We sell household laundry goods and want to add a rolling laundry hamper cart that folds away. Our customers, many of them older, complain about bending into deep hampers and about hampers that take up floor space between washes.

1. Volume: 50,000 carts a year. Factory cost, packed: no more than 15 dollars.
2. It holds at least 45 litres, and carries two washing loads, 6.3 kg together, every day. Overfilling to 9 kg must not bend anything for good.
3. The laundry comes up toward the user as the cart is emptied, without power and without any setting. When the hamper is empty, the surface that the laundry lies on is no more than 200 mm below the rim.
4. In use, the rim is at least 700 mm above the floor, and nothing stands higher than 950 mm.
5. Open, it stands within 650 x 570 mm at its widest, so that it passes a 600 mm doorway.
6. One person folds it without tools, with nothing taken off, to no more than 200 mm deep. It must not fold up by itself in use.
7. Mass: no more than 2.2 kg, as it is lifted over steps and into cupboards.
8. It rolls in any direction on tile and wood, can be parked at the washer, and stays upright when loaded on a 10 degree slope.
9. It lives in bathrooms and holds damp washing. It must not rust onto the laundry.
10. A cover hides the contents and opens with one hand.

The designer's answer:

**What the brief comes down to**

1. **Loads.** The daily load is 6.3 kg, or 62 N. The strength case is 9 kg, or 88 N. The lift must balance about 62 N near full depth, yet only the weight of the cloth when the bag is empty.

2. **Depth.** With a rim about 825 mm up and a floor that must clear the lower frame, a bag 571 mm deep is possible. Its sewn mouth is 404 x 310 mm and its floor about 270 x 260 mm, which gives about 54 litres.

**A frame that closes like scissors**

3. **Two rectangles, one inside the other.** A rigid frame with a lift-out bag is simpler, but can't close to 200 mm. I cross two tube frames on two rivets, 478 mm up. The outer legs stand 212 mm from the centre plane and the inner ones 193 mm, which leaves 3 mm between tubes for a 2.5 mm nylon spacer. The long and short crossbars therefore differ by 38 mm.

4. **Lean and feet.** Each leg leans 34.5 degrees. A straight leg would tilt the castor's swivel axis by the same angle, so one bend stands each foot upright, 248 mm from the middle.

5. **Leg tube.** Steel, 16 x 0.7 mm, 933 mm developed, 246 g each. A 1 mm wall would add 0.4 kg over four legs and break the 2.2 kg limit. At 9 kg each top bar seat takes about 35 N, so the moment at the rivet is 35 x 223 = 7.8 N·m. Over a section modulus of 121 mm³ that is about 65 MPa.

**Holding it open**

6. **The weight does it, but only on the floor.** Load on the top bars spreads the X, so there it needs a stop and no lock. One webbing strap round both lower bars is that stop. A rigid folding brace would add joints and a place to pinch fingers. The bag's corner loops have 2 mm of spare reach, so the strap goes taut before the rim does. Lifted, or bumped while empty, the frame can close on a hand: before release it needs a latch that holds it open. The model doesn't have it yet. A tie from a top bar to the lower bar under it could do this, as that distance grows by about 130 mm when the frame closes. Still to be worked out are a catch that old hands can open at rim height, and where those 130 mm of slack go.

7. **Strap force at 9 kg.** Moments about the pivot, for one frame: laundry 44 N x 223 mm, feet 54 N x 248 mm, lift straps 27 N x 445 mm. Divided by the strap's lever of 324 mm, this gives about 108 N. The rim's inward pull on the leg tips is left out; it only lowers this force.

8. **Crossbars.** That force pulls at the middle of a lower bar. With the ends taken as free, the moment is 108 x 424 / 4 = 11,400 N·mm. A 10 x 1 mm steel tube (58 mm³) sees about 200 MPa, against a yield of 355. An 8 x 1 mm tube would see over 330, which is too close.

9. **Corners.** Welding a 0.7 mm wall invites burn-through, and welded rectangles are bulky to coat. Instead each bar end is swaged on a sintered insert, passes through the leg's inner wall, and is drawn by an M5 screw against the outer wall. The insert's saddle has the bore's own radius, so it backs the thin wall and keeps the bar from turning.

**A floor that rises by itself**

10. **Where to put the elastic.** The floor travels 465 mm. A strap straight from the top bar to the floor has only about 160 mm of working length when the bag is empty, so it would have to stretch by some 300%. I run it from under the floor, over the top bar and down to the lower bar. That gives 850 mm of free length and about 56% stretch at the bottom.

11. **Force at both ends.** There are four straps, 25 mm wide, at 0.028 N/mm.
   - Empty: they are fitted at 885 mm, so 35 x 0.028 = 1.0 N each. They pull at about 45 degrees and, with the gathering elastics, lift about 3 N against roughly 2 N of cloth.
   - Full depth: 13.4 N each, or 54 N. The gathering elastics add 4 x 4.5 N, which makes about 72 N. The daily 62 N therefore settles before the walls are taut.

12. **Rollers on the top bars.** The elastic turns through 137 degrees there when the bag is empty, and about 175 near full depth. On a plain coated bar, at a friction of 0.3, only 40% of its pull would then reach the rising floor, which would hang some 215 mm low. So each lift strap runs on a loose nylon roller, 12.5 mm across, whose rims keep it under the strap. At a friction of 0.25 on the bar, it passes on about 70%.
   - Near full depth: 16 of the straps' 54 N are held back. At 0.15 N/mm that is still about 110 mm of lag, which fades as the bag empties.
   - Filling: here friction holds the floor up. The daily 62 N alone stops some 160 mm short of full depth, with about 42 litres under the rim. Pressed down, the floor stays there.
   - Empty: the straps lift 4 x 1.0 x 0.74 x 0.7 = 2.1 N and the gathering elastics 0.5 N, against roughly 2 N of cloth, so the floor comes right up.

13. **Slack walls.** With the floor up, loose cloth would hang beside it as a pouch. Two 6 mm elastics run through casings from rim to rim, under the floor, and ruche the sides.

**Rolling, parking and covering**

14. **Castors.** Four bought twin-wheel swivel castors with 40 mm wheels and 11 x 22 mm grip-ring stems; the front two have toe brakes. They click into polypropylene sockets pressed into the feet.

15. **Lid.** A canvas flap is sewn to the back rim and drapes over the front bar to 654 mm above the floor. It is 328 mm wide over a 310 mm mouth. Its weight keeps it shut, so there is no fastener.

**Making 50,000 a year**

- Legs: welded tube, cut, bent once at a 48 mm radius, pierced in one fixture, powder coated. The holes stay 25 mm clear of the bend. There are two hands, two of each per cart.
- Crossbars: sawn, powder coated, then swaged and dimpled on their inserts.
- Inserts: pressed with the saddle, sintered, drilled, tapped and zinc plated.
- Caps (soft TPE) and sockets (PP): injection moulded, with a short tight seat and draft beyond it.
- Strap rollers (PA6): injection moulded in a tool split lengthwise, with a core pin from each end.
- Bag: five flat canvas panels, die-cut with 10 mm seams; hems and casings from the same 38 mm cotton tape.
- Straps and loops: stock woven tape, cut to length.
- Bought: castors, M5 x 10 screws with locking patch, rivets, spacers, press studs, hook-and-loop tape, binding.

**Putting it together**

1. Press the sockets into the feet and the caps onto the tips.
2. Line up the inserts' saddles in a fixture and swage the bar ends.
3. Rivet the legs in pairs, with a spacer between them.
4. Slip two rollers on each top bar. Screw the short bars between the inner legs and the long bars between the outer legs.
5. Close the spread strap round the lower bars and push in the castors, the braked pair at the front.
6. Sew the bag with its elastics, loops, lid and lift straps, and set the studs.
7. Slip the corner loops over the caps. Lead each lift strap over its roller and snap it round the lower bar.

**Check against the brief**

| Need | Verdict |
|---|---|
| 1. Cost | Not costed: the packed sum is to be worked out from quotes before release, and held against the 15 dollars. Stock tapes, bought castors and one bend per leg serve it; the latch will add to it. |
| 2. Volume, load | Met: about 54 litres, where 45 are needed, once the laundry is pressed down (see 12). At 9 kg the worst bar sees about 200 of 355 MPa; it yields near 20 kg. It is no seat or step. To be tested: the spread strap's closure in long use. |
| 3. Rising laundry | The empty floor is 106 mm below the rim by design. To be tested: the elastic's rate, its friction and its set. With 10% of set I estimate 170 mm. On its rollers the empty floor comes right up, but near full depth it lags by about 110 mm (see 12). Larger rollers would cut that; whether they are needed is to be asked of the buyer. |
| 4. Height | Met: rim about 825 mm (at least 700), highest point 844 mm (at most 950). |
| 5. Floor space | Met: within 650 x 570 mm, at about 583 x 513 mm with castors and brake levers at their worst. |
| 6. Folding | Frame met: 146 mm deep of the 200 allowed, or about 168 mm if the castors face each other and stop it early. The bag's bulk is to be tested. Folded, it is about 975 mm tall. Standing or rolling, its weight holds it open. Missed when it is lifted over a step, or pushed empty against one: there is no latch, so the frame can close (see 6). |
| 7. Mass | About 2.0 kg as drawn, of which 1.35 kg is tube. That is more than the 1.8 kg I aimed at, and leaves about 0.2 kg for the latch. To be weighed with it fitted. |
| 8. Rolling, parking, slope | Castors and brakes are provided; grip on tile is to be tested. Slope met: the line through the downhill wheels runs at least 186 mm from the middle and the loaded centre is about 540 mm up, so it tips at 19 degrees, beyond the 10 asked for. If the bag swings freely, its load acts at the rim, and it tips at 14. |
| 9. Damp | To be tested. Steel is coated or plated outside, but the tubes' bores are bare, and swaging may crack the coat at the bars' ends. Before release the bores need rust-proofing, and the bars a coat that goes on after swaging. |
| 10. Cover | Met: a loose flap, without a seal, 328 mm wide over the 310 mm mouth. One hand lifts it, as there is nothing to undo. |

design.py (build123d, millimetres) builds the pieces and their assembly, and ends with product, the parts list, where each made piece names the folder of its shop programs. Its other words: bodies: what moves as one, the first standing still; joins: how the copies of a body hold; joints: a tree, each at 0 in the pose drawn; holds_by: the pair that keeps a setting, or hand, or load; stops: copies that meet at the end of a range; rolls: how it runs on the floor; order: each copy with the way it comes from, and how far; show: about six seconds of the product at work; set: formed after fitting; along: threaded on before the wire is fixed; slings: cloth or cord fast to two bodies; in_place: wound, tied or threaded where it sits; carries: the load of its use; yearly: how many are made in a year; spec: the ratings, loads, sizes and flows of such a product.

FILE: design.py
from math import acos, cos, degrees, hypot, pi, radians, sin, tan

from build123d import *


# Frame. A place on a leg is so far up from the pivot, and so far in from the leg's axis.
LEAN = 34.5  # each leg, from the vertical
PIVOT_Z = 478
LEG_D = 16
LEG_WALL = 0.7
LEG_TIP = 430  # pivot to the top end
BEND_R = 3 * LEG_D
FOOT_X = 248
OUTER_Y, INNER_Y = 212, 193
SPACER_D, SPACER_T = 14, 2.5
BAR_AT = 393  # pivot to each crossbar
BAR_D = 10
BAR_WALL = 1
BAR_HOLE, BAR_PAST = 9.9, 4  # a bar goes through the leg's inner wall, and so far past its axis
SCREW_D, SCREW_PITCH, SCREW_L, SCREW_HOLE = 5, 0.8, 10, 5.5  # ISO 7380 M5 x 10 with a locking patch
RIVET_HEAD, RIVET_K = 9, 1.5
RIVET_D, RIVET_HOLE, RIVET_PLAY = 5, 5.3, 0.3  # the legs turn on it, with room for their coat
INSERT_D, INSERT_L, INSERT_CHAMFER = 7.6, 16, 0.3  # its shank slips into the narrowest bore of the bar's tube
THREAD_L, CRIMP_RAMP = 8.5, 2  # the thread below the insert's head, and the run-out of the bar's swaged end
DIMPLE_D, DIMPLE_H, DIMPLE_AT = 3, 0.8, 12.5  # the crimp's two dimples, from the bar's end
CAP_L, CAP_WALL = 17, 1.2
FLANGE_D, FLANGE_T = 17.5, 2.5
SOCKET_L, SOCKET_STEP, SOCKET_PLAY = 24, 14.4, 0.15
SOCKET_MOUTH = 11.7  # wide enough for the stem once the leg has squeezed the seat
RIBS, RIB_R, RIB_L, RIB_GRIP = 6, 1, 19, 0.65  # the socket's V-shaped crush ribs, and their interference at the flange
SOCKET_GRIP, CAP_GRIP = 0.28, 0.8  # interference of the press fits
SEAT_L, LEAD_IN = 2.5, 0.4  # the undrafted seat of cap and socket, and their chamfer
DRAFT = tan(radians(0.7))
FOLD = 52  # the legs close by so much, until the castors meet

# Bought twin-wheel castor with the furniture trade's 11 x 22 grip-ring stem; the brake's stubs, ribs and detents are left out
CASTOR_H, TRAIL = 49, 16
COLLAR_D, COLLAR_T = 16.5, 1.5
STEM_D, STEM_L, RING_D, RING_Z = 11, 22, 11.8, 15.4
PIN_D, PIN_L = 7, 16
WHEEL_D, WHEEL_W, WHEEL_GAP = 40, 13, 14
HOOD_R, HOOD_W = 23, 35
AXLE_D = 6
BRAKE_R, BRAKE_UP = 16, 40  # the lever's pivot, from the axle
BRAKE_L, BRAKE_W, BRAKE_T, BRAKE_THROW = 16, 8, 3, 25

# Straps. The four lift straps are woven elastic, drawn at their fitted length, and run over rollers on the top bars to the bag's floor.
LIFT_FREE, LIFT_RATE = 850, 0.028  # relaxed length, and N/mm: they balance the empty bag's cloth as drawn, and the LOAD near the stroke's end
LIFT_LAP = 20  # it is box-stitched under the floor's curve, and so far beyond
TAPE_T = 1
STRAP_W, STRAP_Y = 25, 58
ROLLER_D, ROLLER_L, ROLLER_BORE = 12.5, 30, 10.5  # it turns on the coated top bar
ROLLER_RIM_D, ROLLER_RIM_T = 16, 1.5  # its two rims keep it under the strap, and clear of the hem
LIFT_BEND = 2000  # a lift strap is plumb at its snap, and from there leans out to its roller
SNAP_D, SNAP_UP, SNAP_END = 12, 28, 12  # the snap's height over the lower bar, and the tape left beyond it
SNAP_HOLE, SNAP_H, BACKING_W = 3, 3.6, 18  # socket and stud together, and the tape patch sewn under each
LAP_X, LAP_L, LAP_GAP, LAP_R = 110, 100, 1.6, 200  # the spread strap's closure, and the strap's bend into it
LOOP_W = 15
LOOP_LAP, LOOP_NECK = 25, 20  # the seam on the hem, from the bag's corner seam inward, and how far the eye is closed before it
LOOP_EASE = 2  # a loop's spare reach, so that the spread strap stops the frame before the rim is taut

# Bag. Five flat panels: two sides, sewn to a centre band of end, floor and end. Let down, it is a tapered sack of 54 litres.
# Widths are as cut, with a SEAM at each edge
CLOTH_T, SEAM = 0.4, 10
BAND_W = 38  # woven cotton tape: folded over each wall's top as its hem, and laid flat as the casings
SIDE_TOP, SIDE_BOTTOM, SIDE_R = 424, 290, 90  # a side's widths, and its two lower corners
END_TOP, FLOOR_W = 330, 280
STROKE, LOAD = 465, 62  # the floor's travel until the walls are taut, and the newtons of two washing loads

# The empty bag. Its crumpled walls lie in straight folds that pass each other at the corners, so the corner seams are drawn apart
RIM_Z, FLOOR_Z = 825, 719
CREASE_R, TUCK_R = 0.7, 5
SIDE_TUCK, END_TUCK = 82, 82  # how near the middle the two pleats under the rim reach
ROLLS = [(120, 9), (116, 11), (122, 8)]  # a side's loose folds: half width of the crease above, and radius
FLOOR_X, FLOOR_R, FLOOR_RISE, FLOOR_LIP = 110, 60, 65, 25  # the floor hangs flat to FLOOR_X, curves up by so many degrees, and runs on to its seam

# Two casings run down each side and on under the floor. Two knitted elastics run through them from rim to rim, and gather the sides up as the floor rises
CASING_X = 58
RUFFLES, RUFFLE_R = [33, 38, 32, 39, 33, 38, 28], 3  # how far each of a casing's gathers stands out
GATHER_W, GATHER_T, GATHER_FREE, GATHER_RATE = 6, 0.5, 510, 0.005  # relaxed length, and N/mm; it bears 200% of stretch

# Lid
LID_W, LID_CROWN, CROWN_R, LID_CORNER = 328, 843, 900, 18
FLAP_CENTRE, FLAP_R, LID_END = (386, 790), 150, (292, 654)  # the flap's curve and its end, where it hangs over the front bar
BINDING_W = 5  # on each face of its edge

LEG_BORE, BAR_BORE = LEG_D - 2 * LEG_WALL, BAR_D - 2 * BAR_WALL
CRIMP_D = INSERT_D + 2 * BAR_WALL
FOOT_Z = CASTOR_H + FLANGE_T
AXLE_Z = WHEEL_D / 2 - CASTOR_H
WRAP_R = (BAR_D + TAPE_T) / 2  # a strap's centre line round a bar
HEM_IN = LEG_D / 2 + TAPE_T  # the hem's outer face
HEM_TOP = BAR_AT + BAR_D / 2 + LOOP_W
HEM_W, HEM_T = (BAND_W - pi * CREASE_R) / 2 + CREASE_R, 2 * CREASE_R + CLOTH_T
RIM_Y, FLOOR_Y = END_TOP / 2, FLOOR_W / 2
SNAP_GRIP, SNAP_GAP = TAPE_T + CLOTH_T, SNAP_H + 2 * CLOTH_T
UP = Vector(sin(radians(LEAN)), 0, cos(radians(LEAN)))
IN = Vector(-UP.Z, 0, UP.X)
KNEE = FOOT_X / UP.X  # pivot to the bend
BOTTOM, TOP = (Align.CENTER, Align.CENTER, Align.MIN), (Align.CENTER, Align.CENTER, Align.MAX)


def on_leg(up, inward=0):
    """A point by an inner leg, whose tip leans to the front (+x)."""
    return Vector(0, 0, PIVOT_Z) + UP * up + IN * inward


def flat(point):
    """That point as seen from the side."""
    return Vector(point.X, point.Z)


BAR_X, LOW_Z = on_leg(BAR_AT).X, on_leg(-BAR_AT).Z


def course(*stops):
    """A tape's centre line, drawn taut round (centre, radius); a positive radius turns it left, and its ends have 0."""
    stops, runs, edges = [(Vector(c), r) for c, r in stops], [], []
    for (a, ra), (b, rb) in zip(stops, stops[1:]):
        right = (b - a).normalized().rotate(Axis.Z, -degrees(acos((ra - rb) / (b - a).length)))
        runs.append(Edge.make_line(a + right * ra, b + right * rb))
    for run, after in zip(runs, runs[1:]):
        edges += [run, Edge.make_tangent_arc(run @ 1, run % 1, after @ 0)]
    return edges + runs[-1:]


def length(line):
    return sum(edge.length for edge in line)


def both_ways(*stops):
    """A course that goes on through the middle to its mirror image."""
    return course(*stops, *(((-Vector(c).X, Vector(c).Y), r) for c, r in stops[::-1]))


def tape(line, plane, width, thickness=TAPE_T):
    with BuildPart() as band:
        with BuildSketch(plane):
            trace(line, thickness)
        extrude(amount=width / 2, both=True)
    return band.part


def leg_tube(outward):
    """The screws come from the outward side (+y or -y), and the bars from the other."""
    with BuildPart() as leg:
        with BuildLine() as path:
            FilletPolyline((-FOOT_X, 0, FOOT_Z), on_leg(-KNEE), on_leg(LEG_TIP), radius=BEND_R)
        with BuildSketch(Plane.XY.offset(FOOT_Z)), Locations((-FOOT_X, 0)):
            Circle(LEG_D / 2)
            Circle(LEG_BORE / 2, mode=Mode.SUBTRACT)
        sweep(path=path.wire())
        for up, d in ((-BAR_AT, SCREW_HOLE), (0, RIVET_HOLE), (BAR_AT, SCREW_HOLE)):
            with Locations(Location(on_leg(up), (90, 0, 0))):
                Cylinder(d / 2, 2 * LEG_D, mode=Mode.SUBTRACT)
        with Locations(*[Plane(on_leg(up), z_dir=(0, outward, 0)) for up in (-BAR_AT, BAR_AT)]):
            Cylinder(BAR_HOLE / 2, LEG_D, align=TOP, mode=Mode.SUBTRACT)
    return leg.part


def make_left_leg():
    return leg_tube(1)


def make_right_leg():
    return leg_tube(-1)


def crossbar(leg_y):
    """Each end is swaged down on its insert, and dimpled into the insert's cross hole."""
    end = leg_y + BAR_PAST
    neck = end - INSERT_L
    with BuildPart() as bar:
        with BuildSketch():
            Polygon((BAR_D / 2, 0), (BAR_D / 2, neck - CRIMP_RAMP), (CRIMP_D / 2, neck), (CRIMP_D / 2, end),
                    (INSERT_D / 2, end), (INSERT_D / 2, neck), (BAR_BORE / 2, neck - CRIMP_RAMP), (BAR_BORE / 2, 0), align=None)
        revolve(axis=Axis.Y)
        with Locations(*[Plane((side * CRIMP_D / 2, end - DIMPLE_AT, 0), z_dir=(-side, 0, 0)) for side in (-1, 1)]):
            with Locations((0, 0, BAR_WALL / 2)):
                Cone(DIMPLE_D / 2, DIMPLE_D / 3, BAR_WALL / 2 + DIMPLE_H, align=BOTTOM)
            Cone(DIMPLE_D / 2, DIMPLE_D / 6, DIMPLE_H, align=BOTTOM, mode=Mode.SUBTRACT)
        mirror(about=Plane.XZ)
    return bar.part


def make_long_bar():
    return crossbar(OUTER_Y)


def make_short_bar():
    return crossbar(INNER_Y)


def insert_body():
    """Its head sits on the bar's end. The head's top is a saddle that fits the leg's bore: it backs the wall under the screw, and can't turn."""
    with BuildPart() as insert:
        Cylinder(CRIMP_D / 2, LEG_D, align=BOTTOM)
        with Locations((0, 0, -BAR_PAST)):
            Cylinder(LEG_BORE / 2, LEG_D, rotation=(0, 90, 0), mode=Mode.INTERSECT)
        Cylinder(INSERT_D / 2, INSERT_L, align=TOP)
        chamfer(insert.edges().sort_by(Axis.Z)[0], INSERT_CHAMFER)
    return insert.part


def make_insert():
    with BuildPart() as insert:
        add(insert_body())
        Hole((SCREW_D - SCREW_PITCH) / 2)
        with Locations((0, 0, -THREAD_L)):
            Cylinder(SCREW_D / 2, INSERT_L, align=BOTTOM, mode=Mode.SUBTRACT)
        with Locations((0, 0, -DIMPLE_AT)):
            Cylinder(DIMPLE_D / 2, BAR_D, rotation=(90, 0, 0), mode=Mode.SUBTRACT)
    return insert.part


def make_screw():  # ISO 7380 button head
    with BuildPart() as screw:
        with BuildSketch(Plane.XZ):
            with BuildLine():
                Polyline((1.9, 2.75), (0, 2.75), (0, -SCREW_L), (1.9, -SCREW_L), (SCREW_D / 2, 0.6 - SCREW_L), (SCREW_D / 2, 0), (4.75, 0), (4.75, 0.4))
                RadiusArc((4.75, 0.4), (1.9, 2.75), -5)
            make_face()
        revolve(axis=Axis.Z)
        with BuildSketch(Plane.XY.offset(0.8)):
            RegularPolygon(1.5, 6, major_radius=False)
        extrude(amount=2, mode=Mode.SUBTRACT)
    return screw.part


def make_rivet():
    """Semi-tubular rivet, as set: its tail is rolled over, and leaves the legs free to turn."""
    grip = OUTER_Y - INNER_Y + LEG_D + RIVET_PLAY
    with BuildPart() as rivet:
        Cylinder(RIVET_HEAD / 2, RIVET_K, align=BOTTOM)
        fillet(rivet.edges().sort_by(Axis.Z)[-1], 1.4)
        Cylinder(RIVET_D / 2, grip, align=TOP)
        with Locations((0, 0, -grip)):
            Cylinder(0.75 * RIVET_D, 1.2, align=TOP)
            fillet(rivet.edges().sort_by(Axis.Z)[0], 1)
            Cylinder(0.35 * RIVET_D, 4, mode=Mode.SUBTRACT)
    return rivet.part


def make_spacer():
    with BuildPart() as spacer:
        Cylinder(SPACER_D / 2, SPACER_T, align=BOTTOM)
        Hole(RIVET_HOLE / 2)
    return spacer.part


def make_strap_roller():
    """A bobbin, whose bore opens toward both ends."""
    bore, end = ROLLER_BORE / 2, ROLLER_L / 2
    with BuildPart() as roller:
        with BuildSketch():
            Polygon((bore, 0), (ROLLER_D / 2, 0), (ROLLER_D / 2, end - ROLLER_RIM_T), (ROLLER_RIM_D / 2, end - ROLLER_RIM_T + 0.2),
                    (ROLLER_RIM_D / 2, end), (bore + end * DRAFT, end), align=None)
        revolve(axis=Axis.Y)
        mirror(about=Plane.XZ)
    return roller.part


def make_cap():
    """It is stretched over the tube, most at a short seat under its top; the skirt opens toward the mouth."""
    seat, outside, draft = (LEG_D - CAP_GRIP) / 2, LEG_D / 2 + CAP_WALL, CAP_L * DRAFT
    with BuildPart() as cap:
        with BuildSketch(Plane.XZ) as half:
            Polygon((0, 0), (seat, 0), (seat, -SEAT_L), (seat + draft, 2 * LEAD_IN - CAP_L), (seat + draft + LEAD_IN, -CAP_L),
                    (outside, -CAP_L), (outside - draft, CAP_WALL), (0, CAP_WALL), align=None)
            fillet(half.vertices().group_by(Axis.Y)[-1].sort_by(Axis.X)[-1], 1.5)
        revolve(axis=Axis.Z)
    return cap.part


def make_socket():
    """Sleeve for an 11 x 22 grip-ring stem: the ring springs open above the step in its bore. A seat and crush ribs hold it in the leg."""
    bore, seat, room, draft = (STEM_D + SOCKET_PLAY) / 2, (LEG_BORE + SOCKET_GRIP) / 2, (RING_D + 0.1) / 2, SOCKET_STEP * DRAFT
    with BuildPart() as socket:  # only the flange shows
        with BuildSketch(Plane.XY.offset(FLANGE_T)), PolarLocations((LEG_BORE + RIB_GRIP) / 2 - RIB_R, RIBS):
            RegularPolygon(RIB_R, 4)
        extrude(amount=RIB_L, taper=0.5)
        chamfer(socket.edges().group_by(Axis.Z)[-1], LEAD_IN)
        with BuildSketch(Plane.XZ):
            Polygon((0, 0), (FLANGE_D / 2, 0), (FLANGE_D / 2 - 0.1, FLANGE_T), (seat, FLANGE_T), (seat, FLANGE_T + SEAT_L),
                    (seat - draft, FLANGE_T + 2 * SEAT_L), (seat - 2.5 * draft, SOCKET_L), (0, SOCKET_L), align=None)
        revolve(axis=Axis.Z)
        with BuildSketch(Plane.XZ):  # the bore, with a lead-in for the ring
            Polygon((0, 0), (SOCKET_MOUTH / 2 + LEAD_IN, 0), (SOCKET_MOUTH / 2, 2 * LEAD_IN), (bore, SOCKET_STEP),
                    (room, SOCKET_STEP + 0.4), (room + draft, SOCKET_L), (0, SOCKET_L), align=None)
        revolve(axis=Axis.Z, mode=Mode.SUBTRACT)
    return socket.part


def make_stem():
    with BuildPart() as stem:
        Cylinder(STEM_D / 2, STEM_L, align=BOTTOM)
        chamfer(stem.edges().sort_by(Axis.Z)[-1], 1)
        with Locations((0, 0, RING_Z)):
            Torus(RING_D / 2 - 0.7, 0.7)  # grip ring
        Cylinder(COLLAR_D / 2, COLLAR_T, align=TOP)
        Cylinder(PIN_D / 2, PIN_L, align=TOP)
    return stem.part


AXLE = Location((TRAIL, 0, AXLE_Z), (90, 0, 0))
BRAKE = AXLE * Rot(Z=BRAKE_UP) * Pos(BRAKE_R, 0) * Rot(Z=-BRAKE_THROW / 2)


def make_hood():
    with BuildPart() as hood:
        with BuildSketch(AXLE):
            Circle(HOOD_R)
            split(bisect_by=Plane.XZ, keep=Keep.BOTTOM)
        extrude(amount=HOOD_W / 2, both=True)
        fillet(hood.edges().filter_by(GeomType.CIRCLE), 1)
        with Locations(AXLE):
            Cylinder(WHEEL_D / 2 + 0.8, HOOD_W, mode=Mode.SUBTRACT)
        with BuildSketch(AXLE):  # the web between the wheels
            Circle(HOOD_R - 1)
            split(bisect_by=Plane.XZ, keep=Keep.BOTTOM)
            Circle(AXLE_D)
        extrude(amount=WHEEL_GAP / 2 - 0.2, both=True)
        with Locations((0, 0, -COLLAR_T)):
            Cylinder(WHEEL_GAP / 2 - 0.3, PIN_L + 2, align=TOP)
        Cylinder(PIN_D / 2 + 0.1, PIN_L + 0.5, align=TOP, mode=Mode.SUBTRACT)
        with Locations(AXLE):
            Cylinder(AXLE_D / 2, WHEEL_GAP + WHEEL_W + 6)
    return hood.part


def make_brake_lever():
    with BuildPart() as lever:
        with BuildSketch(BRAKE):
            Circle(BRAKE_T)
            Rectangle(BRAKE_L, BRAKE_T, align=(Align.MIN, Align.CENTER))
        extrude(amount=BRAKE_W / 2, both=True)
        with Locations(BRAKE):
            Cylinder(BRAKE_T / 2, BRAKE_W + 2)
        with Locations(BRAKE * Pos(BRAKE_L - 3.5, 0)):  # toe pad
            Box(7, BRAKE_T, BRAKE_W + 4)
        fillet(lever.faces().sort_by(Axis.X)[-1].edges(), 1)
    return lever.part


def make_braked_hood():
    with BuildPart() as hood:
        add(make_hood())
        with BuildSketch(BRAKE):  # the lever's window
            Circle(BRAKE_T + 0.1)
            for angle in (0, -BRAKE_THROW / 2, -BRAKE_THROW):
                Rectangle(BRAKE_L, BRAKE_T + 0.1, rotation=angle, align=(Align.MIN, Align.CENTER))
        extrude(amount=BRAKE_W / 2 + 0.1, both=True, mode=Mode.SUBTRACT)
        with Locations(BRAKE):
            Cylinder(BRAKE_T / 2 + 0.05, BRAKE_W + 2.2, mode=Mode.SUBTRACT)
    return hood.part


def make_wheel():
    r = WHEEL_D / 2
    with BuildPart() as wheel:
        with BuildSketch(Plane.XZ) as half:
            with BuildLine():
                Polyline((0, WHEEL_W), (0, WHEEL_W - 3), (AXLE_D / 2 + 0.1, WHEEL_W - 3), (AXLE_D / 2 + 0.1, 0), (r, 0), (r, WHEEL_W - 2.5))
                TangentArc((0, WHEEL_W), (r, WHEEL_W - 2.5), tangent=(1, 0))
            make_face()
            fillet(half.vertices().group_by(Axis.X)[-1], 1.5)
        revolve(axis=Axis.Z)
    return wheel.part


# Press stud 12: each half is clinched through a tape and its backing, and z = 0 is the backing's face. Cap and post are drawn with their halves
def make_snap_socket():
    with BuildPart() as socket:
        Cylinder(SNAP_D / 2 - 0.5, SNAP_H - 0.6, align=BOTTOM)
        Cylinder(SNAP_HOLE / 2, SNAP_GRIP, align=TOP)
        with Locations((0, 0, -SNAP_GRIP)):
            Cylinder(SNAP_D / 2, 1.6, align=TOP)
        fillet(socket.edges().sort_by(Axis.Z)[0], 1.3)
        with Locations((0, 0, 0.5)):
            Cylinder(2.45, SNAP_H, align=BOTTOM, mode=Mode.SUBTRACT)
    return socket.part


def make_snap_stud():
    with BuildPart() as stud:
        Cylinder(2.4, SNAP_H - 1, align=BOTTOM)
        Cylinder(SNAP_D / 2 - 0.75, 0.6, align=BOTTOM)
        Cylinder(SNAP_HOLE / 2, SNAP_GRIP, align=TOP)
        with Locations((0, 0, -SNAP_GRIP)):
            Cylinder(SNAP_D / 2 - 1.25, 0.6, align=TOP)
        fillet(stud.edges().sort_by(Axis.Z)[0], 0.35)
        Hole(1.1)
    return stud.part


def make_backing():
    """It keeps a snap from tearing out of the tape."""
    with BuildPart() as backing:
        with BuildSketch():
            RectangleRounded(BACKING_W, BACKING_W, BACKING_W / 4)
            Circle(SNAP_HOLE / 2, mode=Mode.SUBTRACT)
        extrude(amount=-CLOTH_T)
    return backing.part


LOW_SNAP = Plane((BAR_X + BAR_D / 2 - SNAP_GAP / 2, 0, LOW_Z + SNAP_UP), x_dir=(0, 0, 1), z_dir=(1, 0, 0)).location
HAMMOCK = Vector(FLOOR_X, FLOOR_Z + FLOOR_R)  # the centre of the floor's curve


def lift_course():
    tail, under = BAR_X + WRAP_R - SNAP_GAP - TAPE_T, FLOOR_R + (CLOTH_T + TAPE_T) / 2
    return course(((tail, LOW_Z + SNAP_UP + SNAP_END), 0), ((tail - 6, LOW_Z + SNAP_UP - BACKING_W / 2), -6), ((BAR_X, LOW_Z), WRAP_R),
                  ((BAR_X + WRAP_R + LIFT_BEND, LOW_Z + 2 * SNAP_UP), -LIFT_BEND),
                  (flat(on_leg(BAR_AT)), (ROLLER_D + TAPE_T) / 2), (HAMMOCK, -under), ((FLOOR_X - LIFT_LAP, HAMMOCK.Y - under), 0))


def make_lift_strap():
    with BuildPart() as strap:
        add(tape(lift_course(), Plane.XZ, STRAP_W))
        with Locations(LOW_SNAP):
            Cylinder(SNAP_HOLE / 2, 2 * SNAP_GAP, mode=Mode.SUBTRACT)
    return strap.part


def spread_course():
    lap = LAP_GAP + TAPE_T
    return course(((LAP_X - LAP_L / 2, LOW_Z - WRAP_R), 0), ((BAR_X, LOW_Z), WRAP_R), ((-BAR_X, LOW_Z), WRAP_R),
                  ((LAP_X - LAP_L / 2, LOW_Z - WRAP_R - lap + LAP_R), LAP_R), ((LAP_X + LAP_L / 2, LOW_Z - WRAP_R - lap), 0))


def make_spread_strap():
    return tape(spread_course(), Plane.XZ, STRAP_W)


def make_closure():
    with BuildPart() as closure:
        Box(LAP_L, STRAP_W, LAP_GAP, align=TOP)
    return closure.part


def loop_course(leg_y):
    """Seen along the leg, x runs toward the bag's corner and y in from the leg's axis."""
    eye = (LEG_D + TAPE_T) / 2
    # it reaches aslant from the leg to the sewn rim's corner; with the corner seams apart, it is drawn straight and lies further along the hem
    corner = hypot(leg_y - RIM_Y + SEAM, on_leg(HEM_TOP - LOOP_W / 2).X - SIDE_TOP / 2 + SEAM) + LOOP_EASE
    under = eye - TAPE_T - 0.05
    return course(((corner + LOOP_LAP, eye), 0), ((0, 0), eye), ((corner - LOOP_NECK, under - 8), -8), ((corner + LOOP_LAP, under), 0))

def make_front_loop():
    return tape(loop_course(INNER_Y), Plane.XY, LOOP_W)


def make_back_loop():
    return tape(loop_course(OUTER_Y), Plane.XY, LOOP_W)


def panel(corners, line, plane):
    """A flat pattern, laid along a centre line on that plane. Its corners are (along, across), or (along, across, radius)."""
    with BuildSketch() as pattern:
        Polygon(*(corner[:2] for corner in corners), align=None)
        for x, y, radius in (corner for corner in corners if corner[2:]):
            fillet(pattern.vertices().sort_by_distance((x, y))[0], radius)
    with BuildPart() as cloth:
        for i, edge in enumerate(line):
            start, steps = length(line[:i]), [k / 8 for k in range(9)]
            places = [plane.location * Plane(edge @ f, x_dir=edge % f, z_dir=(edge % f).rotate(Axis.Z, 90)).location for f in steps]
            if edge.geom_type == GeomType.LINE:
                with BuildSketch(places[0]):
                    Rectangle(edge.length, 2 * SIDE_TOP, align=(Align.MIN, Align.CENTER))
                    add(Pos(-start) * pattern.sketch, mode=Mode.INTERSECT)
                extrude(amount=CLOTH_T / 2, both=True)
            else:
                for f, place in zip(steps, places):
                    with BuildSketch(place * Rot(Y=90)):
                        Rectangle(CLOTH_T, pattern.face().intersect(Axis((start + f * edge.length, 0, 0), (0, 1, 0))).edge().length)
                loft()
    return cloth.part


def wall_outline(line, top, bottom, *radius):
    """Parallel in the hem, then a straight taper."""
    half = [(0, top / 2), (line[0].length, top / 2), (length(line), bottom / 2, *radius)]
    return [(x, -y, *r) for x, y, *r in half] + half[::-1]


def hem_course():
    """Its section, from the top of its outer face. The corner seams run up through the hems, and close the rim."""
    return course(((-CLOTH_T / 2, -HEM_W), 0), ((-HEM_T / 2, -CREASE_R), CREASE_R), ((CLOTH_T / 2 - HEM_T, -HEM_W), 0))


def make_side_hem():
    return tape(hem_course(), Plane.XZ, SIDE_TOP, CLOTH_T)


def make_end_hem():
    return tape(hem_course(), Plane.XZ, END_TOP, CLOTH_T)

def pleat_stops(z, inner, outer):
    """Two flat pleats, whose top layer lies at z."""
    return [((inner, z - CREASE_R), CREASE_R), ((outer, z - 3 * CREASE_R), -CREASE_R), ((inner, z - 5 * CREASE_R), CREASE_R)]


SIDE_Y, PLEAT_Z, PLEATS_T = RIM_Y + HEM_T - 1.5 * CLOTH_T, RIM_Z - HEM_W - 3 * CREASE_R, 6 * CREASE_R  # a side in its hem, and its pleats
TUCK = Vector(SIDE_Y - TUCK_R, PLEAT_Z - PLEATS_T - TUCK_R)  # there a side turns in under the ends' pleats
SLOPE = Vector(1, 0).rotate(Axis.Z, FLOOR_RISE)
LIP = HAMMOCK + SLOPE.rotate(Axis.Z, -90) * FLOOR_R + SLOPE * FLOOR_LIP  # the floor's cut edge


def side_course():
    rolls, z = [], FLOOR_Z + CLOTH_T
    for y, r in ROLLS[::-1]:
        rolls = [((y, z + 2 * r + 3 * CREASE_R), 2 * CREASE_R), ((FLOOR_Y - r, z + r), -r), *rolls]
        z += 2 * r + 6 * CREASE_R
    return course(((SIDE_Y, RIM_Z - CREASE_R), 0), ((SIDE_Y - 2 * CREASE_R, PLEAT_Z + 2 * CREASE_R), -2 * CREASE_R),
                  *pleat_stops(PLEAT_Z, SIDE_TUCK, RIM_Y), (TUCK, -TUCK_R), *rolls, ((FLOOR_Y - 2 * SEAM, FLOOR_Z + CLOTH_T), 0))


def side_outline():
    return wall_outline(side_course(), SIDE_TOP, SIDE_BOTTOM, SIDE_R)


def make_side():
    return panel(side_outline(), side_course(), Plane.YZ)


def end_course():
    top, r, inside = flat(on_leg(HEM_TOP - CREASE_R, HEM_IN + 1.5 * CLOTH_T)), 2 * CREASE_R, SLOPE.rotate(Axis.Z, 90)
    z, seam = PLEAT_Z - PLEATS_T - CLOTH_T, LIP + inside * CLOTH_T
    turn, last = top + flat(IN) * r, seam + inside * r
    turn, last = turn + flat(UP) * (z + r - turn.Y) / UP.Z, last + SLOPE * (z - PLEATS_T - r - last.Y) / SLOPE.Y
    return course((top, 0), (turn, -r), *pleat_stops(z, END_TUCK, last.X), (last, -r), (seam - SLOPE * 2 * SEAM, 0))


def end_outline():
    return wall_outline(end_course(), END_TOP, FLOOR_W)


def make_end():
    return panel(end_outline(), end_course(), Plane.XZ)


def floor_course():
    return both_ways((LIP, 0), (HAMMOCK, -FLOOR_R))


def make_floor():
    return tape(floor_course(), Plane.XZ, FLOOR_W, CLOTH_T)


def gather_stops(off, ruffles=()):
    """From the rim down to the floor's underside, so far outside the cloth's centre line."""
    r, top = 2 * CREASE_R, TUCK.Y - 2 * TUCK_R
    crease = FLOOR_Y + CREASE_R + off + r
    stops = [((SIDE_Y + CLOTH_T + off, RIM_Z - CREASE_R), 0), (TUCK + (CLOTH_T, 0), -TUCK_R - off), ((crease, top), r)]
    for i, out in enumerate(ruffles, 1):
        z = top - i * (top - FLOOR_Z - r) / len(ruffles)
        stops += [((FLOOR_Y + out - RUFFLE_R, z), -RUFFLE_R), ((crease, z), r)]
    return [*stops, ((FLOOR_Y, FLOOR_Z + CREASE_R), -CREASE_R - off)]


def gather_course():
    return both_ways(*gather_stops((CLOTH_T + GATHER_T) / 2))


def make_gather():
    return tape(gather_course(), Plane.YZ, GATHER_W, GATHER_T)


def casing_course():
    """It ends short of the floor's middle, where the elastic is drawn in."""
    off = CLOTH_T + GATHER_T
    return course(*gather_stops(off, RUFFLES), ((SEAM, FLOOR_Z - off), 0))


def make_casing():
    return tape(casing_course(), Plane.YZ, BAND_W, CLOTH_T)


def lid_course():
    seam, r = HEM_IN + HEM_T + CLOTH_T / 2, 2
    start, turn, fold = (flat(on_leg(HEM_TOP + up, seam + inward).rotate(Axis.Z, 180))
                         for up, inward in ((-CREASE_R, 0), (-SEAM, CREASE_R), (1, 2 * CREASE_R + r)))
    return course((start, 0), (turn, CREASE_R), (fold, -r), ((0, LID_CROWN - CROWN_R), -CROWN_R), (flat(on_leg(HEM_TOP - 2, HEM_IN)), -6),
                  (FLAP_CENTRE, FLAP_R), (LID_END, 0))


def flap(line, grow, thickness):
    """Cloth along the lid's line, so much wider and longer than the lid."""
    *runs, last = line
    with BuildPart() as cloth:
        add(tape([*runs, Edge.make_line(last @ 0, last @ 1 + (last % 1) * grow)], Plane.XZ, LID_W + 2 * grow, thickness))
        fillet(cloth.edges().filter_by(lambda e: e.length < 1.1 * thickness).sort_by(Axis.Z)[:2], LID_CORNER + grow)
    return cloth.part


def make_lid():
    return flap(lid_course(), 0, CLOTH_T)


def make_binding():
    """It is folded round the lid's three free edges."""
    line = lid_course()[4:]
    with BuildPart() as binding:
        add(flap(line, CLOTH_T, 3 * CLOTH_T))
        add([flap(line, 0, CLOTH_T), flap(line, -BINDING_W, 4 * CLOTH_T)], mode=Mode.SUBTRACT)
    return binding.part


# Places. Copies count from the near (-y) to the far side, the outer frame's before the inner frame's.
ENDS = [Rot(Z=180), Rot(Z=0)]  # the back and the front of the cart
LEGS = [Pos(0, side * y) * end for end, y in zip(ENDS, (OUTER_Y, INNER_Y)) for side in (-1, 1)]
OUTWARD = (1, -1, -1, 1)  # along each leg's own y
FEET = [Pos((leg * Pos(-FOOT_X, 0, CASTOR_H)).position) for leg in LEGS]
BAR_PLACES = [Plane(on_leg(up), x_dir=-IN, z_dir=UP).location for up in (BAR_AT, -BAR_AT)]
BAR_ENDS = [leg * Plane(on_leg(up), x_dir=UP, z_dir=(0, out, 0)).location for leg, out in zip(LEGS, OUTWARD) for up in (BAR_AT, -BAR_AT)]
PIVOTS = [Plane((0, side * OUTER_Y, PIVOT_Z), z_dir=(0, side, 0)).location for side in (-1, 1)]
LOOPS = [leg * Plane(on_leg(HEM_TOP - LOOP_W / 2), x_dir=(0, -out, 0), z_dir=-UP * out).location for leg, out in zip(LEGS, OUTWARD)]
WHEELS = [AXLE * Rot(X=turn) * Pos(Z=WHEEL_GAP / 2) for turn in (0, 180)]
STRAPS = [Pos(0, side * STRAP_Y) * end for end in ENDS for side in (-1, 1)]
SNAPS = [strap * LOW_SNAP for strap in STRAPS]
SOCKETS, STUDS = ([snap * Rot(X=turn) * Pos(Z=-SNAP_H / 2) for snap in SNAPS] for turn in (180, 0))

if __name__ == "__main__":
    left_leg, right_leg = make_left_leg(), make_right_leg()
    long_bar, short_bar, insert, screw = make_long_bar(), make_short_bar(), make_insert(), make_screw()
    rivet, spacer, cap, socket = make_rivet(), make_spacer(), make_cap(), make_socket()
    stem, hood, braked_hood, lever, wheel = make_stem(), make_hood(), make_braked_hood(), make_brake_lever(), make_wheel()
    back_loop, front_loop, side_hem, end_hem = make_back_loop(), make_front_loop(), make_side_hem(), make_end_hem()
    bag_side, bag_end, gather, casing = make_side(), make_end(), make_gather(), make_casing()
    lift_strap, backing, snap_socket, snap_stud = make_lift_strap(), make_backing(), make_snap_socket(), make_snap_stud()
    strap_roller = make_strap_roller()
    assembly = Compound(children=[
        *[place * left_leg for place in LEGS[::3]],  # Left leg
        *[place * right_leg for place in LEGS[1:3]],  # Right leg
        *[ENDS[0] * place * long_bar for place in BAR_PLACES],  # Long bar
        *[place * short_bar for place in BAR_PLACES],  # Short bar
        *[end * Pos(Z=BAR_PAST) * insert for end in BAR_ENDS],  # Insert
        *[end * Pos(Z=LEG_D / 2) * screw for end in BAR_ENDS],  # Screw, thread lock
        *[pivot * Pos(Z=(LEG_D + RIVET_PLAY) / 2) * rivet for pivot in PIVOTS],  # Rivet
        *[pivot * Pos(Z=(INNER_Y - OUTER_Y - SPACER_T) / 2) * spacer for pivot in PIVOTS],  # Spacer
        *[place * Plane(on_leg(LEG_TIP), z_dir=UP).location * cap for place in LEGS],  # Cap
        *[foot * socket for foot in FEET],  # Socket
        *[foot * stem for foot in FEET[:2]],  # Braked castor stem
        *[foot * braked_hood for foot in FEET[:2]],  # Braked castor hood
        *[foot * lever for foot in FEET[:2]],  # Brake lever
        *[foot * side * wheel for foot in FEET[:2] for side in WHEELS],  # Braked castor wheel
        *[foot * stem for foot in FEET[2:]],  # Castor stem
        *[foot * hood for foot in FEET[2:]],  # Castor hood
        *[foot * side * wheel for foot in FEET[2:] for side in WHEELS],  # Castor wheel
        Pos() * make_spread_strap(),  # Spread strap-1
        Pos(LAP_X, 0, LOW_Z - BAR_D / 2 - TAPE_T) * make_closure(),  # Hook-and-loop tape-1
        *[place * back_loop for place in LOOPS[:2]],  # Back loop
        *[place * front_loop for place in LOOPS[2:]],  # Front loop
        *[end * Pos(0, RIM_Y + HEM_T, RIM_Z) * Rot(Z=90) * side_hem for end in ENDS],  # Side hem
        *[end * Plane(on_leg(HEM_TOP, HEM_IN), x_dir=-IN, z_dir=UP).location * end_hem for end in ENDS],  # End hem
        *[end * bag_side for end in ENDS],  # Bag side
        *[end * bag_end for end in ENDS],  # Bag end
        Pos() * make_floor(),  # Bag floor-1
        *[Pos(x) * gather for x in (-CASING_X, CASING_X)],  # Gathering elastic
        *[end * Pos(x) * casing for end in ENDS for x in (-CASING_X, CASING_X)],  # Casing
        Pos() * make_lid(),  # Lid-1
        Pos() * make_binding(),  # Lid binding-1
        *[place * lift_strap for place in STRAPS],  # Lift strap
        *[place * BAR_PLACES[0] * strap_roller for place in STRAPS],  # Strap roller
        *[place * backing for place in SOCKETS + STUDS],  # Snap backing
        *[place * snap_socket for place in SOCKETS],  # Snap socket
        *[place * snap_stud for place in STUDS],  # Snap stud
    ])


def copies(piece, *numbers):
    return [f"{piece}-{n}" for n in numbers]


def made(folder, material, finish):
    return {"folder": folder, "material": material, "finish": finish}


def put(names, way=(0, 0, 1), travel=50):
    return {"put": names, "from": way, "travel": travel}


def hinge(name, on, moves, at, axis, **more):
    return {"name": name, "type": "hinge", "on": on, "moves": moves, "at": at, "axis": axis, **more}


def frame(k, snaps):
    """All that swings with the outer (0) or the inner (1) pair of legs."""
    pair, ends = (2 * k + 1, 2 * k + 2), range(4 * k + 1, 4 * k + 5)
    return [*copies("Strap roller", *pair), *copies("Cap", *pair), *copies("Socket", *pair), *copies("Insert", *ends), *copies("Screw, thread lock", *ends), END_HEMS[k],
            *(names[n - 1] for names in (TUBES, BARS, STEMS, EYES) for n in pair),
            *copies("Snap socket", *snaps), *copies("Snap stud", *snaps), *copies("Snap backing", *snaps, *(n + len(SNAPS) for n in snaps))]


NEAR, FAR, BELOW, BACK = (0, -1, 0), (0, 1, 0), (0, 0, -1), (-1, 0, 0)
FRAMES = ("outer frame", "inner frame")
TUBES = ["Left leg-1", "Right leg-1", "Right leg-2", "Left leg-2"]
BARS = copies("Long bar", 1, 2) + copies("Short bar", 1, 2)
BAR_INSERTS = [copies("Insert", n, n + 2) for n in (1, 2, 5, 6)]
BAR_ROLLERS = [copies("Strap roller", 1, 2), [], copies("Strap roller", 3, 4), []]  # on the top bars only
EYES = copies("Back loop", 1, 2) + copies("Front loop", 1, 2)
LIFTS, CASINGS = (copies(piece, 1, 2, 3, 4) for piece in ("Lift strap", "Casing"))
SIDES, WALLS, SIDE_HEMS, END_HEMS, GATHERS = (copies(piece, 1, 2) for piece in ("Bag side", "Bag end", "Side hem", "End hem", "Gathering elastic"))
STEMS, HOODS = (copies(f"Braked castor {piece}", 1, 2) + copies(f"Castor {piece}", 1, 2) for piece in ("stem", "hood"))
ROLLERS = copies("Braked castor wheel", 1, 2, 3, 4) + copies("Castor wheel", 1, 2, 3, 4)
LEVERS = copies("Brake lever", 1, 2)
HALVES = [f"Snap {half}-{i + 1}" for half in ("socket", "stud") for i in range(len(SNAPS))]
BACKINGS = [f"Snap backing-{i + 1}" for i in range(len(HALVES))]
LID_OPEN = 235  # thrown right back, until it lies on the top bar; the limp cloth then hangs straight down

STEEL = "structural steel S355"  # welded precision tube, E355 to EN 10305-3
PAINT, WHITE, CANVAS, TAPE = "#eeeef2 paint", "#eeeef2 plastic", "#cdc5b5 fabric", "#f0f0f4 fabric"
PLAIN = {"bought": "hooded twin castor, 40 mm domed wheels, 49 high, grip-ring stem 11 x 22, 25 kg", "material": "PA6", "finish": "#e4dfda plastic"}
BRAKED = {**PLAIN, "bought": "hooded twin castor with toe brake, 40 mm domed wheels, 49 high, grip-ring stem 11 x 22, 25 kg"}
PLATED = {"material": "zinc steel", "finish": "zinc steel"}
SNAP = {"bought": "press stud 12 mm, four parts, brass, for leather 1.2-2.4 mm", "material": "brass", "finish": "nickel", "grams": 1, "set": True}

product = {
    "name": "Folding laundry hamper cart with a self-lifting bag",
    "yearly": 50000,
    "pieces": {
        "Left leg": made("left_leg", STEEL, PAINT),
        "Right leg": made("right_leg", STEEL, PAINT),
        "Long bar": {**made("long_bar", STEEL, PAINT), "set": True},
        "Short bar": {**made("short_bar", STEEL, PAINT), "set": True},
        "Insert": {**made("insert", "sintered steel", "zinc steel"),
                   "threads": [{"male": False, "d": SCREW_D, "pitch": SCREW_PITCH, "from": [0, 0, LEG_BORE / 2 - BAR_PAST], "to": [0, 0, -THREAD_L]}]},
        "Screw, thread lock": {"bought": f"ISO7380 M{SCREW_D}x{SCREW_L}", "finish": "zinc steel"},
        "Rivet": {"bought": "semi-tubular rivet 5 x 38, oval head, steel", **PLATED, "set": True},
        "Spacer": {"bought": f"plastic washer M5, {RIVET_HOLE} x {SPACER_D} x {SPACER_T}, nylon", "material": "PA6", "finish": "black plastic"},
        "Cap": made("cap", "TPE", WHITE),
        "Socket": made("socket", "PP", WHITE),
        "Braked castor stem": {**BRAKED, **PLATED},
        "Braked castor hood": {**BRAKED, "grams": 17},
        "Brake lever": BRAKED,
        "Braked castor wheel": {**BRAKED, "grams": 8.7},
        "Castor stem": {**PLAIN, **PLATED},
        "Castor hood": {**PLAIN, "grams": 17},
        "Castor wheel": {**PLAIN, "grams": 8.7},
        "Spread strap": made("spread_strap", "fabric", TAPE),
        "Hook-and-loop tape": {"bought": f"sew-on hook-and-loop tape {STRAP_W} x {LAP_L}", "material": "fabric", "finish": TAPE},  # both halves, closed
        "Back loop": made("back_loop", "fabric", TAPE),
        "Front loop": made("front_loop", "fabric", TAPE),
        "Side hem": made("side_hem", "fabric", CANVAS),
        "End hem": made("end_hem", "fabric", CANVAS),
        "Bag side": made("bag_side", "fabric", CANVAS),
        "Bag end": made("bag_end", "fabric", CANVAS),
        "Bag floor": made("bag_floor", "fabric", CANVAS),
        "Gathering elastic": made("gather", "fabric", TAPE),
        "Casing": made("casing", "fabric", CANVAS),
        "Lid": made("lid", "fabric", CANVAS),
        "Lid binding": {"bought": "cotton bias binding 20 mm, double fold, by the metre", "material": "fabric", "finish": CANVAS},
        "Lift strap": made("lift_strap", "fabric", TAPE),  # polyester woven over rubber threads
        "Strap roller": made("strap_roller", "PA6", WHITE),
        "Snap backing": made("backing", "fabric", TAPE),
        "Snap socket": SNAP,
        "Snap stud": SNAP,
    },
    "bodies": {
        FRAMES[0]: frame(0, (3, 4)) + copies("Rivet", 1, 2) + copies("Spacer", 1, 2) + SIDE_HEMS,
        FRAMES[1]: frame(1, (1, 2)) + [WALLS[0], *CASINGS, *GATHERS],
        "floor": ["Bag floor-1"],
        "lid": ["Lid-1", "Lid binding-1"],
        **{f"{body} {i + 1}": [name] for body, names in (("hood", HOODS), ("wheel", ROLLERS), ("brake", LEVERS)) for i, name in enumerate(names)},
    },
    "joins": [
        *[[insert, bar, "crimp"] for bar, inserts in zip(BARS, BAR_INSERTS) for insert in inserts],
        *[[f"{piece}-{i + 1}", leg, "press"] for piece in ("Cap", "Socket") for i, leg in enumerate(TUBES)],
        *[[stem, f"Socket-{i + 1}", "snap"] for i, stem in enumerate(STEMS)],
        # the straps aren't knotted: each is looped round its bar, and closed by its snap or its hook-and-loop tape
        *[[band, bar, "tie"] for bar, bands in (("Short bar-2", LIFTS[:2]), ("Long bar-2", LIFTS[2:])) for band in ["Spread strap-1", *bands]],
        ["Hook-and-loop tape-1", "Spread strap-1", "sew"], ["Lid-1", "End hem-1", "sew"], ["Lid binding-1", "Lid-1", "sew"],
        *[[side, end, "sew"] for side in SIDES for end in WALLS],
        *[[hem, wall, "sew"] for hem, wall in zip(SIDE_HEMS + END_HEMS, SIDES + WALLS)],
        *[[hem, elastic, "sew"] for hem in SIDE_HEMS for elastic in GATHERS],
        *[[cloth, "Bag floor-1", "sew"] for cloth in SIDES + WALLS + LIFTS + GATHERS + CASINGS],
        *[[casing, cloth[i // 2], "sew"] for i, casing in enumerate(CASINGS) for cloth in (SIDES, SIDE_HEMS)],
        *[[loop, END_HEMS[i // 2], "sew"] for i, loop in enumerate(EYES)],
        *[[backing, strap, "sew"] for backing, strap in zip(BACKINGS, 2 * LIFTS)],
        *[[half, cloth, "crimp"] for layer in (2 * LIFTS, BACKINGS) for half, cloth in zip(HALVES, layer)],
    ],
    "joints": [
        hinge("fold", *FRAMES, [0, 0, PIVOT_Z], NEAR, range=[0, FOLD], lifted=True, after={"lid": LID_OPEN}),
        # the floor has no guide: it hangs in the cloth, between the taut wall below and the gathered wall above
        {"name": "sink", "type": "slide", "on": FRAMES[0], "moves": "floor", "at": [0, 0, FLOOR_Z], "axis": BELOW, "range": [0, STROKE], "holds_by": "load"},
        hinge("lid", FRAMES[0], "lid", on_leg(HEM_TOP, HEM_IN + HEM_T).rotate(Axis.Z, 180), NEAR, range=[0, LID_OPEN], flexes="Lid-1", holds_by="hand"),
        *[hinge(f"swivel {i + 1}", FRAMES[i // 2], f"hood {i + 1}", foot.position, [0, 0, 1]) for i, foot in enumerate(FEET)],
        *[hinge(f"wheel {i + 1}", f"hood {i // 2 + 1}", f"wheel {i + 1}", (FEET[i // 2] * AXLE).position, FAR) for i in range(len(ROLLERS))],
        *[hinge(f"brake {i + 1}", f"hood {i + 1}", f"brake {i + 1}", (FEET[i] * BRAKE).position, FAR, range=[0, BRAKE_THROW], holds_by=[lever, HOODS[i]])
          for i, lever in enumerate(LEVERS)],
    ],
    "stops": [{"joint": "fold", "at": 0, "between": ["Spread strap-1", "Short bar-2"]}],
    "slings": [
        ["Spread strap-1", *FRAMES],
        *[[strap, FRAMES[1 - i // 2], "floor"] for i, strap in enumerate(LIFTS)],  # from its lower bar, over the other frame's top bar
        *[[wall, body, "floor"] for wall, body in zip(WALLS, FRAMES)],
        *[[cloth, FRAMES[0], "floor"] for cloth in SIDES + GATHERS + CASINGS],
    ],
    "rolls": {"along": BACK, "wheels": [[f"wheel {i + 1}", wheel] for i, wheel in enumerate(ROLLERS)]},
    "carries": [{"on": ["Bag floor-1"], "newtons": LOAD}],
    "spec": {"size": [None, 464, 838], "grams": 1800},
    "order": [
        put([TUBES[2]]), put(["Spacer-1"], NEAR), put([TUBES[0]], NEAR), put(["Rivet-1"], NEAR),
        *[step for bar, (near, far), rollers in zip(BARS, BAR_INSERTS, BAR_ROLLERS)
          for step in ({"group": bar, "steps": [put([bar]), put([near], NEAR), put([far], FAR),
                                                 *[put([roller], way, 200) for roller, way in zip(rollers, (NEAR, FAR))]]}, put([f"@{bar}"], FAR))],
        put(copies("Screw, thread lock", 1, 2, 5, 6), NEAR),
        {"group": "far cross", "steps": [put([TUBES[3]]), put(["Spacer-2"], FAR), put([TUBES[1]], FAR), put(["Rivet-2"], FAR)]}, put(["@far cross"], FAR),
        put(copies("Screw, thread lock", 3, 4, 7, 8), FAR),
        put(copies("Cap", 1, 2), UP.rotate(Axis.Z, 180)), put(copies("Cap", 3, 4), UP), put(copies("Socket", 1, 2, 3, 4), BELOW),
        *[put([STEMS[i], HOODS[i], *ROLLERS[2 * i : 2 * i + 2], *LEVERS[i : i + 1]], BELOW) for i in range(4)],
        {"put": ["Spread strap-1"], "in_place": "wound"}, put(["Hook-and-loop tape-1"], NEAR),
        {"group": "bag", "steps": [put(["Bag floor-1"]), put(WALLS), put(SIDES[:1], NEAR, 100), put(SIDES[1:], FAR, 100),
                                   put(SIDE_HEMS), put(END_HEMS[:1], UP.rotate(Axis.Z, 180)), put(END_HEMS[1:], UP),
                                   {"put": GATHERS, "in_place": "threaded"}, put(CASINGS, BELOW, 120), put(["Lid-1"], travel=200),
                                   {"put": ["Lid binding-1"], "in_place": "wound"}]},
        put(["@bag"], travel=200),
        {"put": EYES, "in_place": "threaded"},
        {"put": LIFTS, "in_place": "threaded"},
        put(BACKINGS, NEAR, STRAP_W),
        *[put([f"Snap socket-{i + 1}", f"Snap stud-{i + 1}"], Plane(snap).z_dir) for i, snap in enumerate(SNAPS)],
    ],
    "show": [
        {"move": {"roll": 200}, "seconds": 1},
        {"move": {"brake 1": BRAKE_THROW, "brake 2": BRAKE_THROW, "lid": LID_OPEN}, "seconds": 1},
        {"move": {"sink": STROKE}, "seconds": 1.7},
        {"move": {"sink": 0}, "seconds": 1.7},
        {"move": {"brake 1": 0, "brake 2": 0, "lid": 0}, "seconds": 0.8},
    ],
}
